**KF40 manual butterfly valve: product brief**

**Who needs it and why**
- Laboratories and vacuum equipment builders need to shut off or roughly throttle the DN40 line between a chamber and its pump by hand.
- The position must be readable at a glance: handle across the pipe is shut, handle along the pipe is open, a quarter turn apart.

**Fits into**
- ISO 2861 KF40 at both ends: 55 mm flange, 3 mm rim, 15° back. Centring rings have 41 mm lips.
- Line clamps are up to 74 mm across and reach 10 mm behind each flange face. The next joint's clamp may sit beneath the open handle.
- Any mounting position.

**Size and mass**
- Face to face: 70 mm at most.
- Across the line, shut, handle included: 130 × 130 mm at most.
- Mass: 1.2 kg at most.

**Performance**
- Pressure from 1e-8 mbar to 1.2 bar absolute. Shut, it holds 1.2 bar in either direction.
- Helium leakage, seat and housing: 1e-9 mbar l/s at most.
- Open, the clear straight-through area is at least 550 mm².
- Hand force: 50 N at most, with 1.2 bar across the valve.
- The handle stays where it is left.
- It survives 150 N pushing the handle against either end of its travel.

**Environment and life**
- Air, nitrogen and argon, −15 to 120 °C.
- No trapped pockets that bleed gas into the vacuum.
- 2,500 operations before new seals. Seals can be replaced with hand tools once the valve is off the line.

**Volume**
- 1,000 a year.

The designer's answer:

**What the brief turns into**

- A pressure of 1.2 bar on a 37.5 mm sealing circle gives 0.12 × π/4 × 37.5² = 133 N on the shut disc, either way.
- I estimate 2 N m to unseat a greased ring. At 50 N that needs at least 40 mm of lever. The 130 mm envelope allows about 83 mm to the ball's centre.
- 150 N at the chosen 67.7 mm lever is 10.2 N m against a stop.

**Keeping the sealing line whole**

| Choice | Taken | Alternative and why it loses |
|---|---|---|
| Sealing line | 6.8 mm to one side of the stem axis | Level with the stem: the 10 mm stem hole cuts through it |
| Seat | Cone of 20° half angle | Straight 37.5 mm bore: the disc's lower lip swings at 19.74 mm radius and strikes the 18.75 mm wall |
| Stem retention | Separate plate outside the vacuum | Disc retains the stem: its rim becomes the end stop and rubs the seat |
| End stops | Pin in a slot under the hub | Disc against the seat: 10.2 N m at 18.75 mm puts 540 N on the sealing surface |

The sealing line passes 1.8 mm below the edge of the 10 mm hole. The cone is tangent to the sphere that the ring sweeps, so squeeze builds gradually as the disc comes square. The cone joins a 41.2 mm bore to a 36.6 mm throat, with a 2 mm blend where the ring slides off.

**A ring that must not leave its groove**

The disc carries a 31.34 × 3.53 O-ring. The groove floor is parallel to the seat and 2.79 mm from it. Stretched 3%, the cord is about 3.48 mm, so squeeze is (3.48 − 2.79) / 3.48 = 20% wherever the ring lies. The sloping floor leads the ring into a root behind a 36 mm lip. To escape, the ring must stretch from 31.34 to 36 mm, or 15%. Two 1 mm holes vent the root.

The steel lip clears the swept sphere by 0.21 mm. With 0.05 mm of end movement and 0.1 mm of screw float taken up, about 0.08 mm remains. The disc is therefore centred in its seat before its screws are tightened.

**Flow past the open disc**

Open, the disc, stem and screw heads stand edge-on. The throat is 1,052 mm². An 11.5 mm band across it hides 402 mm² and the heads hide 33 mm², leaving about 615 mm². This is why the stem is only 4.5 mm thick behind the disc.

**A stem loaded from the handle**

At the open stop, the 150 N on the ball and the pin's 10,150 / 13 = 780 N push the same way. They bend the stem by 150 × 35.8 + 780 × 3.4 = 8,000 N mm at the outer bearing. About 5,200 N mm remains at the first disc screw, where the section modulus is 18.7 mm³: 280 MPa. Annealed 304 yields near 215 MPa. 17-4PH H1150 yields near 725 MPa.

The outer bearing takes 1,090 N over 8 × 2.25 mm, or 61 MPa, so it is bronze. The tip runs in a greased blind hole in the body. One O-ring seals the stem inside the 10 mm bore: a second in series would shut a pocket of gas between the two. The space outside the ring opens to the air past the gland plate.

**Lever and clamps**

The rod leans outward by 20°. Set straight out from the same seat, it would hold the open ball 32.6 mm from the pipe axis, inside the 37 mm radius of the next clamp. Leaning, the ball stays 51.6 mm away. The rod passes the valve's own clamp at 41.8 mm or more.

**Barrel size**

The flat lies 29.5 mm from the bore axis and holds a 28 mm long bearing pocket. On a 65 mm barrel the flat would be only 27.3 mm wide. An 80 mm barrel would add about 0.3 kg and miss the mass limit. I take 69 mm. The barrel is 39 mm long in a 62 mm body, leaving 11.5 mm behind each flange face for the clamps.

**Pieces, materials and processes at 1,000 a year**

| Piece | Material | Process | What it asks of the shape |
|---|---|---|---|
| Body | 304 | Turned from bar, then milled | Necks open to grooving tools; both stem holes reached from one side |
| Disc | 304 | Turned, drilled, tapped | Enough thickness for blind threads |
| Stem | 17-4PH | Turned, then flats milled | Both journals left fully round |
| Gland plate | Phosphor bronze | Milled | Round ends to match a milled pocket |
| Hub | 6061-T6, anodised | Turned, milled | Relieved D corners; round-ended slot |
| Lever rod | Cold-drawn 304 | Turned | Thread reliefs and square shoulders |

Wrought bar avoids casting porosity in the vacuum wall. A body welded from flanges and a tube would risk distorting the seat.

Bought parts are the 25 mm phenolic ball, FKM rings, screws, and a 5 × 12 slotted spring pin. I choose FKM over nitrile because it gives off less gas when warm. The disc screws are drilled through to vent their blind threads. A hole up the stem's tip vents the blind bearing.

**Building it through the large mouth**

1. Press in the stop pin. Clean the parts, and grease the rings and journals.
2. Fit the stem with its ring, then the gland plate and its screws.
3. Turn the stem's long flat toward the large mouth. Lay the disc on it and start the screws through the small mouth.
4. Turn the stem half a turn, which swings the disc into its seat. Let it centre, then tighten the screws through the large mouth.
5. Assemble hub, rod and ball separately with thread locker. Fit them over the stem and pin, and tighten the set screw.

Seal replacement reverses this with hand tools.

**Check against the brief**

| Target | Verdict |
|---|---|
| KF40 ends and clamp room | Met: 11.5 mm behind each face; lever clears a 74 mm clamp |
| Face to face, 70 mm | Met: 62 mm |
| 130 × 130 mm, shut | Met: about 111 × 115 mm |
| Mass, 1.2 kg | Met: body 105,000 mm³ × 0.0079 g/mm³ = 830 g; about 1.0 kg in all |
| Open area, 550 mm² | Met: about 615 mm² |
| Quarter turn, readable position | Met: 90° between stops |
| 150 N at the stops | Met by calculation for the stem (280 of 725 MPa), rod neck (292 of about 400 MPa) and stop pin (780 × 2.15 / 10.7 = 157 of about 1,000 MPa). To be tested for the hub's drive hole (estimated at 192 of 386 MPa in bearing), the pin's hole in the body (119 of 215 MPa), the hub's thread and the ball |
| Hand force, 50 N | To be tested with 1.2 bar across the valve: estimated 30 N greased, 48 N dry |
| Handle stays put | To be tested: two stem rings would give an estimated friction of 0.15 N m, so the one fitted gives about 0.15 / 2 = 0.075 N m, against 0.025 N m from the lever's weight in the worst mounting position |
| Vacuum range, 1.2 bar each way, leakage | To be tested: the stem's leakage rests on one ring, and the lip's hold on the disc ring is still to be worked out |
| −15 to 120 °C | To be tested: standard FKM serves from about −15 to 200 °C, which leaves nothing spare at the cold end; the ball's rating at 120 °C must be confirmed with its maker |
| Gases and trapped pockets | Met: stainless steel, FKM and PFPE grease inside; the blind holes and the disc's ring groove are vented, and the single stem ring shuts no space off from both the vacuum and the air |
| 2,500 operations | To be tested |
| Seal replacement | Met: only screws hold the hub, disc and gland plate |

**Trade-offs to watch**

- A wholly dry disc ring may need 48 N at the ball, almost the full allowance, so this stays open until it is measured. Above 50 N the rod must be lengthened, for which the envelope has room, and the loads at the stops worked out again.
- A pressure of 1.2 bar under the whole ring pushes it outward with 0.12 × 3.53 = 0.42 N/mm. I estimate that the lip holds 0.44 N/mm. That leaves 4% on an estimate, so the ring's hold isn't shown: it must be worked out for the softer rubber at 120 °C before release, and the lip or groove changed if it falls short. The first article must be cycled under 1.2 bar each way.
- The stem's tip runs steel on steel and depends on its grease. If it galls within 2,500 operations, the blind hole needs a bronze bush.
- The open lever reaches 49 mm past the flange face.

design.py (build123d, millimetres) builds the pieces and their assembly, and ends with product, the parts list, where each made piece names the folder of its shop programs. Its other words: bodies: what moves as one, the first standing still; joins: how the copies of a body hold; joints: a tree, each at 0 in the pose drawn; holds_by: the pair that keeps a setting, or hand, or load; stops: copies that meet at the end of a range; order: each copy with the way it comes from, and how far; show: about six seconds of the product at work; stands: false if it is held, hung or bolted down; mounted: what a wall, door or bench holds; part_of: the larger machine; yearly: how many are made in a year; spec: the ratings, loads, sizes and flows of such a product; turn: leaves its place by turning.

FILE: design.py
"""KF40 manual vacuum butterfly valve, standing on its lower flange, shut."""
from math import cos, degrees, radians, sin, tan

from build123d import *


# Flanges to ISO 2861, KF40
FLANGE_D, FLANGE_RIM, FLANGE_BACK = 55, 3, 15
CENTRING_D, CENTRING_DEPTH = 41.2, 2.5  # the upper centring bore runs through to the seat
NECK_D, NECK_FILLET = 44.5, 0.4
FLANGE_ROOT = FLANGE_RIM + (FLANGE_D - NECK_D) / 2 * tan(radians(FLANGE_BACK))

# Body; its origin is where the stem's axis crosses the bore's
LENGTH, BARREL_D, BARREL_L = 62, 69, 39
FLAT = 29.5
CHAMFER, BREAK = 0.5, 0.2
DRILL_POINT = 140
THROAT_D, THROAT_BLEND = 36.6, 2  # the ring slides over this blend as the disc opens
SEAT_D, SEAT_ANGLE = 37.5, 20  # sealing line, and half angle of the seat's cone
SEAT_APEX = SEAT_D / 2 / cos(radians(SEAT_ANGLE)) / sin(radians(SEAT_ANGLE))
SEAT_TOP, SEAT_FOOT = (d / 2 / tan(radians(SEAT_ANGLE)) - SEAT_APEX for d in (CENTRING_D, THROAT_D))
GLAND_D, GLAND_MOUTH, GLAND_LEAD = 10, 11, 60  # stem hole, with a lead-in for the ring
SOCKET_D, SOCKET_PILOT = 6, 5.8  # blind bearing in the far wall, run with PFPE grease
SOCKET_END, SOCKET_FLOOR = 26.5, 27  # reamed and drilled this far from the bore's axis

# Gland plate: bronze, let into the flat under the hub; it is the stem's outer bearing and its outward stop
PLATE_L, PLATE_W, PLATE_T, PLATE_CHAMFER = 28, 14, 2.5, 0.25
PLATE_SCREW_Y = -9, 9
PLATE_SCREW_L, PLATE_KEY, PLATE_CLEAR, SINK_D = 6, 2, 3.4, 6.72  # ISO 10642 M3

# Stop: a spring pin under the stem, in an arc slot of the hub
TRAVEL = 90
PIN_D, PIN_L, PIN_WALL, PIN_SLIT = 5, 12, 1, 0.4  # ISO 8752
PIN_GRIP = 0.04  # the pin is 5.4 across when free and closes its slit in the hole; drawn only this tight
PIN_RADIUS, PIN_DEPTH = 13, 8
SLOT_W, SLOT_DEPTH = 5.5, 4.5
SLOT_INSET = degrees((SLOT_W - PIN_D) / 2 / PIN_RADIUS)
SLOT_START, SLOT_ARC = 180 - TRAVEL + SLOT_INSET, TRAVEL - 2 * SLOT_INSET

# Disc; its ring lies below the stem, so that the sealing line misses both stem holes
DISC_D, DISC_NOSE_D, DISC_T = 38.5, 34, 7
DISC_DROP = 3  # from the stem's axis to the disc's face
DISC_RING = 31.34, 3.53  # AS568-218 in 75 Shore, bore and cord; stretched 3% in its groove
# The groove's floor runs parallel to the seat, so the squeeze is 20% wherever the ring lies. Its tension, the seat's drag
# and pressure from above all drive it into the vented root, behind a lip that it must stretch 15% to pass
DISC_GROOVE_D, DISC_GROOVE_W, DISC_ROOT_W = 33.7, 4, 1.2  # floor at the upper wall, width, level root
DISC_ROOT_D = DISC_GROOVE_D - 2 * (DISC_GROOVE_W - DISC_ROOT_W) * tan(radians(SEAT_ANGLE))
DISC_LIP_D, DISC_LAND, LIP_ROUND = 36, 0.2, 0.1  # the lower lip reaches past the ring's centre
UPPER_LIP = -0.9
LOWER_LIP = UPPER_LIP - DISC_GROOVE_W
DISC_VENT_D, DISC_VENT_DEPTH = 1, 2.4  # two holes into the root, so that no gas is trapped under the ring
SCREW_D, SCREW_PITCH, SCREW_L, SCREW_VENT = 3, 0.5, 8, 0.8  # drilled through to vent the blind threads
SCREW_HEAD_D, SCREW_HEAD_H, SCREW_KEY = 5.5, 3, 2.5  # ISO 4762
SCREW_X = -10, 10
SCREW_CLEAR = 3.2  # ISO 273 fine; the disc centres itself within this before it is screwed tight
SCREW_CORE, SCREW_TAPPED, SCREW_DRILLED = 2.5, 5.1, 5.9  # every M3 enters 3.5, short of the tap's lead

# Hub
HUB_D, HUB_H, HUB_FACE_D, HUB_TAPER = 36, 20, 29, 10
HUB_GAP = 0.3  # set by the end of the stem's drive flat
DRIVE_D, DRIVE_FLAT, DRIVE_DEPTH = 8, 2, 7.5  # D-shaped hole
CORNER_D, CORNER_X, CORNER_Y = 2, 1.5, 3.3  # drilled reliefs in its corners
SET_D, SET_PITCH, SET_CORE, SET_L, SET_KEY, SET_Z = 4, 0.7, 3.3, 16, 2, 5  # ISO 4026

# Stem, along x from the body's origin
PLAY, END_PLAY = 0.04, 0.1  # end play lies between the gland plate and the blind bearing's floor
STEM_D = GLAND_D - 0.2  # its lands stand clear of the bore that the ring seals on
TIP_D, TANG_D = SOCKET_D - PLAY, DRIVE_D - PLAY  # the two journals
TIP_LEAD = 0.7  # clears the end of the reamed length
TANG_L, TANG_FLAT = 7.2, DRIVE_FLAT - PLAY / 2  # D-shaped drive end
PLATE_X, HUB_X, SHOULDER_X = PLATE_T - FLAT, -FLAT - HUB_GAP, 17
TANG_X, COLLAR_X, TIP_X = HUB_X - TANG_L, PLATE_X + END_PLAY / 2, SOCKET_FLOOR - END_PLAY / 2
BED_X = -DISC_D / 2 - 0.3  # end of the flat that carries the disc
STEP_L, STEP_Z = 36, 1.5  # step for the screws' heads and the flow
VENT_D, VENT_DEPTH, CROSS_D, VENT_X = 2, 13, 1.5, 15  # a hole up the tip and one across vent the blind bearing
CENTRE_D, CENTRE_ANGLE = 3, 60  # centre hole in the tip
STEM_RING = 7.1, 1.8  # ISO 3601, bore and cord
STEM_GROOVE_D, STEM_GROOVE_W = 7.3, 2.3  # 25% squeeze
STEM_GROOVE_X = -21.9  # one ring only, as a second would trap gas between the two

# Lever
LEAN = 20
ROD_D, ROD_L = 10, 45
SPOT_D, SPOT_RADIUS, SPOT_Z = 11, 15.5, 15.3  # the rod's seat on the hub's taper
STUD_D, STUD_PITCH, STUD_CORE, STUD_L, RELIEF_D = 8, 1, 7, 13, 6.7  # M8 x 1 in the hub
KNOB_PITCH, KNOB_STUD_L, KNOB_RELIEF_D = 1.25, 10, 6.4  # M8 in the ball
STUD_LEAD, RELIEF_W = 0.8, 2
ROD_ENDS = (-1, STUD_PITCH, STUD_L, RELIEF_D), (1, KNOB_PITCH, KNOB_STUD_L, KNOB_RELIEF_D)
STUD_TAPPED, STUD_DRILLED = 14.5, 16.1  # in the hub it opens into the floor of the D-shaped hole
BALL_D, BALL_H = 25, 23
BALL_TAPPED = 11

UP = Align.CENTER, Align.CENTER, Align.MIN
DOWN = Align.CENTER, Align.CENTER, Align.MAX
PLATE_SEAT = Location((PLATE_X, 0, 0), (0, -90, 0))
ROD_SEAT = Location((0, -SPOT_RADIUS, SPOT_Z), (90 - LEAN, 0, 0))


def point_length(d):
    return d / 2 / tan(radians(DRILL_POINT / 2))


def blind_hole(d, depth, thread_d=0, thread_depth=0):
    """The room of a drilled hole down from z = 0, with its point, and its thread if it has one."""
    with BuildPart() as hole:
        with BuildSketch(Plane.XZ):
            Polygon((0, 0), (0, -depth - point_length(d)), (d / 2, -depth), (d / 2, 0), align=None)
        revolve()
        if thread_d:
            Cylinder(thread_d / 2, thread_depth, align=DOWN)
    return hole.part


def screw_hole():
    """The room of a flat-bottomed M3 hole down from z = 0."""
    with BuildPart() as hole:
        Cylinder(SCREW_CORE / 2, SCREW_DRILLED, align=DOWN)
        Cylinder(SCREW_D / 2, SCREW_TAPPED, align=DOWN)
    return hole.part


def corners(sketch, *diameters):
    """The corners of a half section that lie on these diameters."""
    return sketch.vertices().filter_by(lambda v: any(abs(2 * v.X - d) < 0.001 for d in diameters))


def make_body():
    end, shoulder = LENGTH / 2, BARREL_L / 2
    upper = [(BARREL_D / 2, shoulder), (NECK_D / 2, shoulder), (NECK_D / 2, end - FLANGE_ROOT),
             (FLANGE_D / 2, end - FLANGE_RIM), (FLANGE_D / 2, end)]
    lower = [(r, -z) for r, z in reversed(upper)]
    bore = [(CENTRING_D / 2, end), (CENTRING_D / 2, SEAT_TOP), (THROAT_D / 2, SEAT_FOOT),
            (THROAT_D / 2, CENTRING_DEPTH - end), (CENTRING_D / 2, CENTRING_DEPTH - end), (CENTRING_D / 2, -end)]
    with BuildPart() as body:
        with BuildSketch(Plane.XZ) as section:
            Polygon(*lower, *upper, *bore, align=None)
            chamfer(corners(section, BARREL_D), CHAMFER)
            chamfer(section.vertices().filter_by(lambda v: abs(v.Y) > end - BREAK), BREAK)
            fillet(corners(section, NECK_D), NECK_FILLET)
            fillet(corners(section, THROAT_D).sort_by(Axis.Y)[-1], THROAT_BLEND)
        revolve()
        split(bisect_by=Plane.YZ.offset(-FLAT))
        chamfer(body.faces().sort_by(Axis.X)[0].edges().filter_by(Axis.Y), CHAMFER)
        with BuildSketch(Plane.YZ.offset(-FLAT)):
            SlotOverall(PLATE_L, PLATE_W)
        extrude(amount=PLATE_T, mode=Mode.SUBTRACT)
        with Locations(PLATE_SEAT):
            CounterSinkHole(GLAND_D / 2, GLAND_MOUTH / 2, FLAT, GLAND_LEAD)
            Hole(SOCKET_PILOT / 2, SOCKET_FLOOR - PLATE_X)
            Hole(SOCKET_D / 2, SOCKET_END - PLATE_X)
            with Locations([(0, y) for y in PLATE_SCREW_Y]):
                add(screw_hole(), mode=Mode.SUBTRACT)
        with Locations(Location((-FLAT, 0, -PIN_RADIUS), (0, -90, 0))):
            add(blind_hole(PIN_D, PIN_DEPTH), mode=Mode.SUBTRACT)
    return body.part


def make_gland_plate():
    """The face that stops the stem is z = 0."""
    with BuildPart() as plate:
        with BuildSketch():
            SlotOverall(PLATE_L - PLAY, PLATE_W - PLAY, rotation=90)
            Circle(DRIVE_D / 2, mode=Mode.SUBTRACT)
        extrude(amount=PLATE_T)
        chamfer(plate.faces().sort_by(Axis.Z)[0].inner_wires().edges(), PLATE_CHAMFER)
        with Locations([(0, y, PLATE_T) for y in PLATE_SCREW_Y]):
            CounterSinkHole(PLATE_CLEAR / 2, SINK_D / 2, counter_sink_angle=90)
    return plate.part


def make_disc():
    """The face that lies on the stem is z = 0."""
    with BuildPart() as disc:
        with BuildSketch(Plane.XZ) as section:
            Polygon((0, -DISC_T), (DISC_NOSE_D / 2, -DISC_T), (DISC_LIP_D / 2, LOWER_LIP - DISC_LAND),
                    (DISC_LIP_D / 2, LOWER_LIP), (DISC_ROOT_D / 2, LOWER_LIP), (DISC_ROOT_D / 2, LOWER_LIP + DISC_ROOT_W),
                    (DISC_GROOVE_D / 2, UPPER_LIP), (DISC_D / 2, UPPER_LIP), (DISC_D / 2, 0), (0, 0), align=None)
            fillet(corners(section, DISC_D, DISC_LIP_D).sort_by(Axis.Y)[1:], LIP_ROUND)
        revolve()
        with Locations([(x, 0) for x in SCREW_X]):
            add(screw_hole(), mode=Mode.SUBTRACT)
        with Locations([Location((0, side * DISC_ROOT_D / 2, -DISC_T), (180, 0, 0)) for side in (-1, 1)]):
            add(blind_hole(DISC_VENT_D, DISC_VENT_DEPTH), mode=Mode.SUBTRACT)
    return disc.part


def make_stem():
    with BuildPart() as stem:
        with BuildSketch(Plane.ZX) as section:
            Polygon((0, TANG_X), (TANG_D / 2, TANG_X), (TANG_D / 2, COLLAR_X), (STEM_D / 2, COLLAR_X),
                    (STEM_D / 2, SHOULDER_X), (TIP_D / 2, SHOULDER_X), (TIP_D / 2, TIP_X), (0, TIP_X), align=None)
            chamfer([corners(section, d).sort_by(Axis.Y)[-1] for d in (TIP_D, STEM_D)], TIP_LEAD)
            chamfer([corners(section, d).sort_by(Axis.Y)[0] for d in (TANG_D, STEM_D)], BREAK)
            with Locations((STEM_GROOVE_D / 2, STEM_GROOVE_X)):
                Rectangle(STEM_D, STEM_GROOVE_W, align=(Align.MIN, Align.CENTER), mode=Mode.SUBTRACT)
            fillet(corners(section, STEM_D).sort_by(Axis.Y)[1:-1], BREAK)
        revolve(axis=Axis.X)
        with BuildSketch(Plane.XZ):
            for start, end, z in (TANG_X, HUB_X, TANG_FLAT), (-STEP_L / 2, STEP_L / 2, STEP_Z):
                with Locations((start, z)):
                    Rectangle(end - start, STEM_D, align=Align.MIN)
            with Locations((BED_X, -DISC_DROP)):
                Rectangle(TIP_X - BED_X, STEM_D, align=(Align.MIN, Align.MAX))
        extrude(amount=STEM_D, both=True, mode=Mode.SUBTRACT)
        with Locations([(x, 0) for x in SCREW_X]):
            Hole(SCREW_CLEAR / 2)
        with Locations(Location((TIP_X, 0, 0), (0, 90, 0))):
            add(blind_hole(VENT_D, VENT_DEPTH), mode=Mode.SUBTRACT)
            CounterSinkHole(VENT_D / 2, CENTRE_D / 2, VENT_DEPTH, CENTRE_ANGLE)
        with Locations((VENT_X, 0)):
            Hole(CROSS_D / 2)
    return stem.part


def make_hub():
    with BuildPart() as hub:
        with BuildSketch(Plane.XZ) as section:
            Polygon((0, 0), (HUB_D / 2, 0), (HUB_D / 2, HUB_H - HUB_TAPER), (HUB_FACE_D / 2, HUB_H), (0, HUB_H), align=None)
            chamfer(corners(section, HUB_D).sort_by(Axis.Y)[0], BREAK)
        revolve()
        with BuildSketch():
            Circle(DRIVE_D / 2)
            split(bisect_by=Plane.YZ.offset(DRIVE_FLAT), keep=Keep.BOTTOM)
            with Locations((CORNER_X, CORNER_Y), (CORNER_X, -CORNER_Y)):
                Circle(CORNER_D / 2)
        extrude(amount=DRIVE_DEPTH, mode=Mode.SUBTRACT)
        with BuildSketch():
            with BuildLine(mode=Mode.PRIVATE):
                track = CenterArc((0, 0), PIN_RADIUS, SLOT_START, SLOT_ARC)
            SlotArc(track, SLOT_W)
        extrude(amount=SLOT_DEPTH, dir=(0, 0, 1), mode=Mode.SUBTRACT)
        with BuildSketch(Plane.YZ):
            with Locations((0, SET_Z)):
                Circle(SET_D / 2)
        extrude(amount=HUB_D / 2, mode=Mode.SUBTRACT)
        with Locations(ROD_SEAT):
            Cylinder(SPOT_D / 2, ROD_L, align=UP, mode=Mode.SUBTRACT)
            add(blind_hole(STUD_CORE, STUD_DRILLED, STUD_D, STUD_TAPPED), mode=Mode.SUBTRACT)
    return hub.part


def make_lever_rod():
    """The origin is midway between its shoulders; the ball goes on the upper end."""
    shoulder = ROD_L / 2
    lower, upper = ([(d / 2, way * (shoulder + z)) for d, z in ((ROD_D, 0), (relief, 0), (relief, RELIEF_W),
                                                                (STUD_D, RELIEF_W), (STUD_D, length), (0, length))]
                    for way, _, length, relief in ROD_ENDS)
    with BuildPart() as rod:
        with BuildSketch(Plane.XZ) as section:
            Polygon(*reversed(lower), *upper, align=None)
            crests = corners(section, STUD_D).sort_by(Axis.Y)
            chamfer([crests[0], crests[-1]], STUD_LEAD)
            chamfer(corners(section, ROD_D), BREAK)
        revolve()
    return rod.part


def make_ball_knob():
    # Its flat is z = 0; the brass insert of this catalogue knob is drawn as one with it
    with BuildPart() as ball:
        with Locations((0, 0, BALL_H - BALL_D / 2)):
            Sphere(BALL_D / 2)
        split(bisect_by=Plane.XY)
        Cylinder(STUD_D / 2, BALL_TAPPED, align=UP, mode=Mode.SUBTRACT)
    return ball.part


def make_o_ring(bore, cord):
    # Drawn free, so it overlaps its groove and its bore by the squeeze
    with BuildPart() as ring:
        Torus((bore + cord) / 2, cord / 2)
    return ring.part


def make_vented_screw():
    with BuildPart() as screw:
        Cylinder(SCREW_HEAD_D / 2, SCREW_HEAD_H, align=UP)
        Cylinder(SCREW_D / 2, SCREW_L, align=DOWN)
        rims = screw.edges().filter_by(GeomType.CIRCLE).sort_by(Axis.Z)
        chamfer([rims[0], rims[-1]], SCREW_PITCH / 2)
        with BuildSketch(Plane.XY.offset(SCREW_HEAD_H)):
            RegularPolygon(SCREW_KEY / 2, 6, major_radius=False)
        extrude(amount=-SCREW_HEAD_H / 2, mode=Mode.SUBTRACT)
        Hole(SCREW_VENT / 2)
    return screw.part


def make_plate_screw():
    with BuildPart() as screw:
        Cone(SCREW_D / 2, SINK_D / 2, (SINK_D - SCREW_D) / 2, align=DOWN)
        Cylinder(SCREW_D / 2, PLATE_SCREW_L, align=DOWN)
        chamfer(screw.edges().sort_by(Axis.Z)[0], SCREW_PITCH / 2)
        with BuildSketch():
            RegularPolygon(PLATE_KEY / 2, 6, major_radius=False)
        extrude(amount=-PLATE_KEY / 2, mode=Mode.SUBTRACT)
    return screw.part


def make_set_screw():
    with BuildPart() as screw:
        Cylinder(SET_D / 2, SET_L, align=DOWN)
        chamfer(screw.edges().filter_by(GeomType.CIRCLE), CHAMFER)
        with BuildSketch():
            RegularPolygon(SET_KEY / 2, 6, major_radius=False)
        extrude(amount=-SET_KEY, mode=Mode.SUBTRACT)
    return screw.part


def make_stop_pin():
    with BuildPart() as pin:
        Cylinder((PIN_D + PIN_GRIP) / 2, PIN_L, align=UP)
        chamfer(pin.edges().filter_by(GeomType.CIRCLE), PIN_WALL / 2)
        Hole(PIN_D / 2 - PIN_WALL)
        Box(PIN_D, PIN_SLIT, PIN_L, align=(Align.MIN, Align.CENTER, Align.MIN), mode=Mode.SUBTRACT)
    return pin.part


if __name__ == "__main__":
    centre = Location((0, 0, LENGTH / 2))
    on_hub = centre * Location((HUB_X, 0, 0), (0, -90, 0))
    on_lever = on_hub * ROD_SEAT
    screw, plate_screw = make_vented_screw(), make_plate_screw()
    assembly = Compound(children=[
        centre * make_body(),  # Body-1
        centre * Location((PIN_DEPTH - FLAT, 0, -PIN_RADIUS), (0, -90, 0)) * make_stop_pin(),  # Stop pin-1
        centre * Location((0, 0, -DISC_DROP)) * make_disc(),  # Disc-1
        centre * Location((0, 0, LOWER_LIP + DISC_RING[1] / 2 - DISC_DROP)) * make_o_ring(*DISC_RING),  # Disc O-ring-1
        centre * make_stem(),  # Stem-1
        centre * Location((STEM_GROOVE_X, 0, 0), (0, 90, 0)) * make_o_ring(*STEM_RING),  # Stem O-ring-1
        *[centre * Location((x, 0, STEP_Z)) * screw for x in SCREW_X],  # Vented screw
        centre * PLATE_SEAT * make_gland_plate(),  # Gland plate-1
        *[centre * PLATE_SEAT * Location((0, y, PLATE_T)) * plate_screw for y in PLATE_SCREW_Y],  # Plate screw
        on_hub * make_hub(),  # Hub-1
        on_hub * Location((TANG_FLAT + SET_L, 0, SET_Z), (0, 90, 0)) * make_set_screw(),  # Set screw-1
        on_lever * Location((0, 0, ROD_L / 2)) * make_lever_rod(),  # Lever rod-1
        on_lever * Location((0, 0, ROD_L)) * make_ball_knob(),  # Ball knob-1
    ])


def stud_thread(male, pitch, start, end, place=Location()):
    return {"male": male, "d": STUD_D, "pitch": pitch,
            "from": list((place * Pos(Z=start)).position), "to": list((place * Pos(Z=end)).position)}


STAINLESS = {"material": "stainless steel 304", "finish": "stainless steel"}
FKM = {"material": "rubber FKM", "finish": "black rubber"}
LEVER_WAY = [-sin(radians(LEAN)), -cos(radians(LEAN)), 0]
IN_VACUUM = ["Body-1", "Disc-1", "Disc O-ring-1", "Stem-1", "Stem O-ring-1", "Vented screw-1", "Vented screw-2"]

product = {
    "name": "KF40 manual butterfly valve",
    "yearly": 1000,
    "pieces": {
        "Body": {"folder": "body", **STAINLESS},
        "Disc": {"folder": "disc", **STAINLESS},
        "Stem": {"folder": "stem", "material": "stainless steel 17-4PH", "finish": "stainless steel"},  # bar bought aged, H1150
        "Gland plate": {"folder": "gland_plate", "material": "phosphor bronze", "finish": "bronze"},
        "Hub": {"folder": "hub", "material": "aluminium 6061-T6", "finish": "black anodised",
                "threads": [stud_thread(False, STUD_PITCH, 0, -STUD_TAPPED, ROD_SEAT)]},
        "Lever rod": {"folder": "lever_rod", **STAINLESS,  # cold-drawn bar
                      "threads": [stud_thread(True, pitch, way * (ROD_L / 2 + RELIEF_W), way * (ROD_L / 2 + length))
                                  for way, pitch, length, _ in ROD_ENDS]},
        "Ball knob": {"bought": f"phenolic ball knob {BALL_D} mm with M{STUD_D} brass insert", "material": "bakelite",
                      "finish": "glossy black plastic", "grams": 16, "threads": [stud_thread(False, KNOB_PITCH, 0, BALL_TAPPED)]},
        "Disc O-ring": {"bought": "ORING {}x{}".format(*DISC_RING), **FKM},
        "Stem O-ring": {"bought": "ORING {}x{}".format(*STEM_RING), **FKM},
        "Vented screw": {"bought": f"vented socket cap screw M{SCREW_D}x{SCREW_L}, A2", **STAINLESS, "grams": 0.9,
                         "threads": [{"male": True, "d": SCREW_D, "pitch": SCREW_PITCH, "from": [0, 0, 0], "to": [0, 0, -SCREW_L]}]},
        "Plate screw": {"bought": f"ISO10642 M{SCREW_D}x{PLATE_SCREW_L}", **STAINLESS},
        "Set screw": {"bought": f"ISO4026 M{SET_D}x{SET_L}", **STAINLESS},
        "Stop pin": {"bought": f"slotted spring pin ISO 8752 {PIN_D}x{PIN_L}", "material": "stainless spring steel 301",
                     "finish": "stainless steel", "grams": 1.1},
    },
    "bodies": {
        "housing": ["Body-1", "Stop pin-1", "Gland plate-1", "Plate screw-1", "Plate screw-2"],
        "rotor": ["Stem-1", "Stem O-ring-1", "Disc-1", "Disc O-ring-1", "Vented screw-1", "Vented screw-2",
                  "Hub-1", "Set screw-1", "Lever rod-1", "Ball knob-1"],
    },
    "joins": [["Stop pin-1", "Body-1", "press"],
              # These three are screwed tight; the glue is thread locker
              ["Lever rod-1", "Hub-1", "glue"], ["Ball knob-1", "Lever rod-1", "glue"], ["Set screw-1", "Hub-1", "glue"]],
    "joints": [{"name": "valve", "type": "hinge", "on": "housing", "moves": "rotor", "at": [0, 0, LENGTH / 2],
                "axis": [-1, 0, 0], "range": [0, TRAVEL],
                "holds_by": ["Stem O-ring-1", "Body-1"]}],  # the friction of both rings holds it
    "stops": [{"joint": "valve", "at": at, "between": ["Hub-1", "Stop pin-1"]} for at in (0, TRAVEL)],
    "order": [
        {"put": ["Body-1"]},
        {"put": ["Stop pin-1"], "from": [-1, 0, 0], "travel": 15},
        {"group": "stem", "steps": [{"put": ["Stem-1"]}, {"put": ["Stem O-ring-1"], "from": [-1, 0, 0], "travel": 20}]},
        {"put": ["@stem"], "from": [-1, 0, 0], "travel": 65},  # journals greased, its long flat toward the large mouth
        {"put": ["Gland plate-1"], "from": [-1, 0, 0], "travel": 20},
        {"put": ["Plate screw-1", "Plate screw-2"], "from": [-1, 0, 0], "travel": 20},
        {"group": "disc", "steps": [{"put": ["Disc-1"]}, {"put": ["Disc O-ring-1"], "from": [0, 0, -1], "travel": 10}]},
        # The disc is laid on that flat and its screws are started; half a turn of the stem then swings it into the seat
        {"put": ["@disc"], "from": [0, 0, 1], "travel": 50, "turn": {"at": [0, 0, LENGTH / 2], "axis": [-1, 0, 0], "angle": 180}},
        {"put": ["Vented screw-1", "Vented screw-2"], "from": [0, 0, 1], "travel": 45},  # tightened once the disc has centred itself
        # The handle is built aside, so that no thread locker reaches the stem
        {"group": "handle", "steps": [{"put": ["Hub-1"]}, {"put": ["Lever rod-1"], "from": LEVER_WAY, "travel": 25},
                                      {"put": ["Ball knob-1"], "from": LEVER_WAY, "travel": 25}]},
        {"put": ["@handle"], "from": [-1, 0, 0], "travel": 20},
        {"put": ["Set screw-1"], "from": [0, 0, 1], "travel": 30},
    ],
    "show": [{"move": {"valve": TRAVEL}, "seconds": 2}, {"move": {"valve": 30}, "seconds": 1.2},
             {"move": {"valve": TRAVEL}, "seconds": 1.2}, {"move": {"valve": 0}, "seconds": 1.8}],
    "part_of": "vacuum line",
    "stands": False, "mounted": ["Body-1"],  # in use the line's two clamps hold it
    "spec": {
        "mates": [["Body-1", "KF40 flange", [0, 0, LENGTH], [0, 0, 1]], ["Body-1", "KF40 flange", [0, 0, 0], [0, 0, -1]]],
        "vacuum": IN_VACUUM, "wetted": IN_VACUUM, "meets": ["air", "N2", "Ar"],
        "mbar": 1e-8, "bar": 1.2, "bake_c": 120, "range_c": [-15, 120],  # pressures are absolute
        "size": [None, None, LENGTH], "grams": 1000,
        "flows": [{"of": "air", "bar": 1.2, "in": [0, 0, LENGTH - 2], "out": [0, 0, 2],
                   "open": {"valve": TRAVEL}, "shut": {"valve": 0}, "bore": 28}],
        "work": [{"drive": "valve", "by": "hand", "out": "valve", "travel": TRAVEL, "newtons": 2000}],  # N mm to unseat the ring
        # A full hand against a stop, then the rated pressure in the body and across the shut disc
        "loads": [{"joint": "valve", "newtons": 150}, {"in": "Body-1", "bar": 1.2},
                  {"on": "Disc-1", "newtons": 135, "way": [0, 0, -1]}],
    },
}
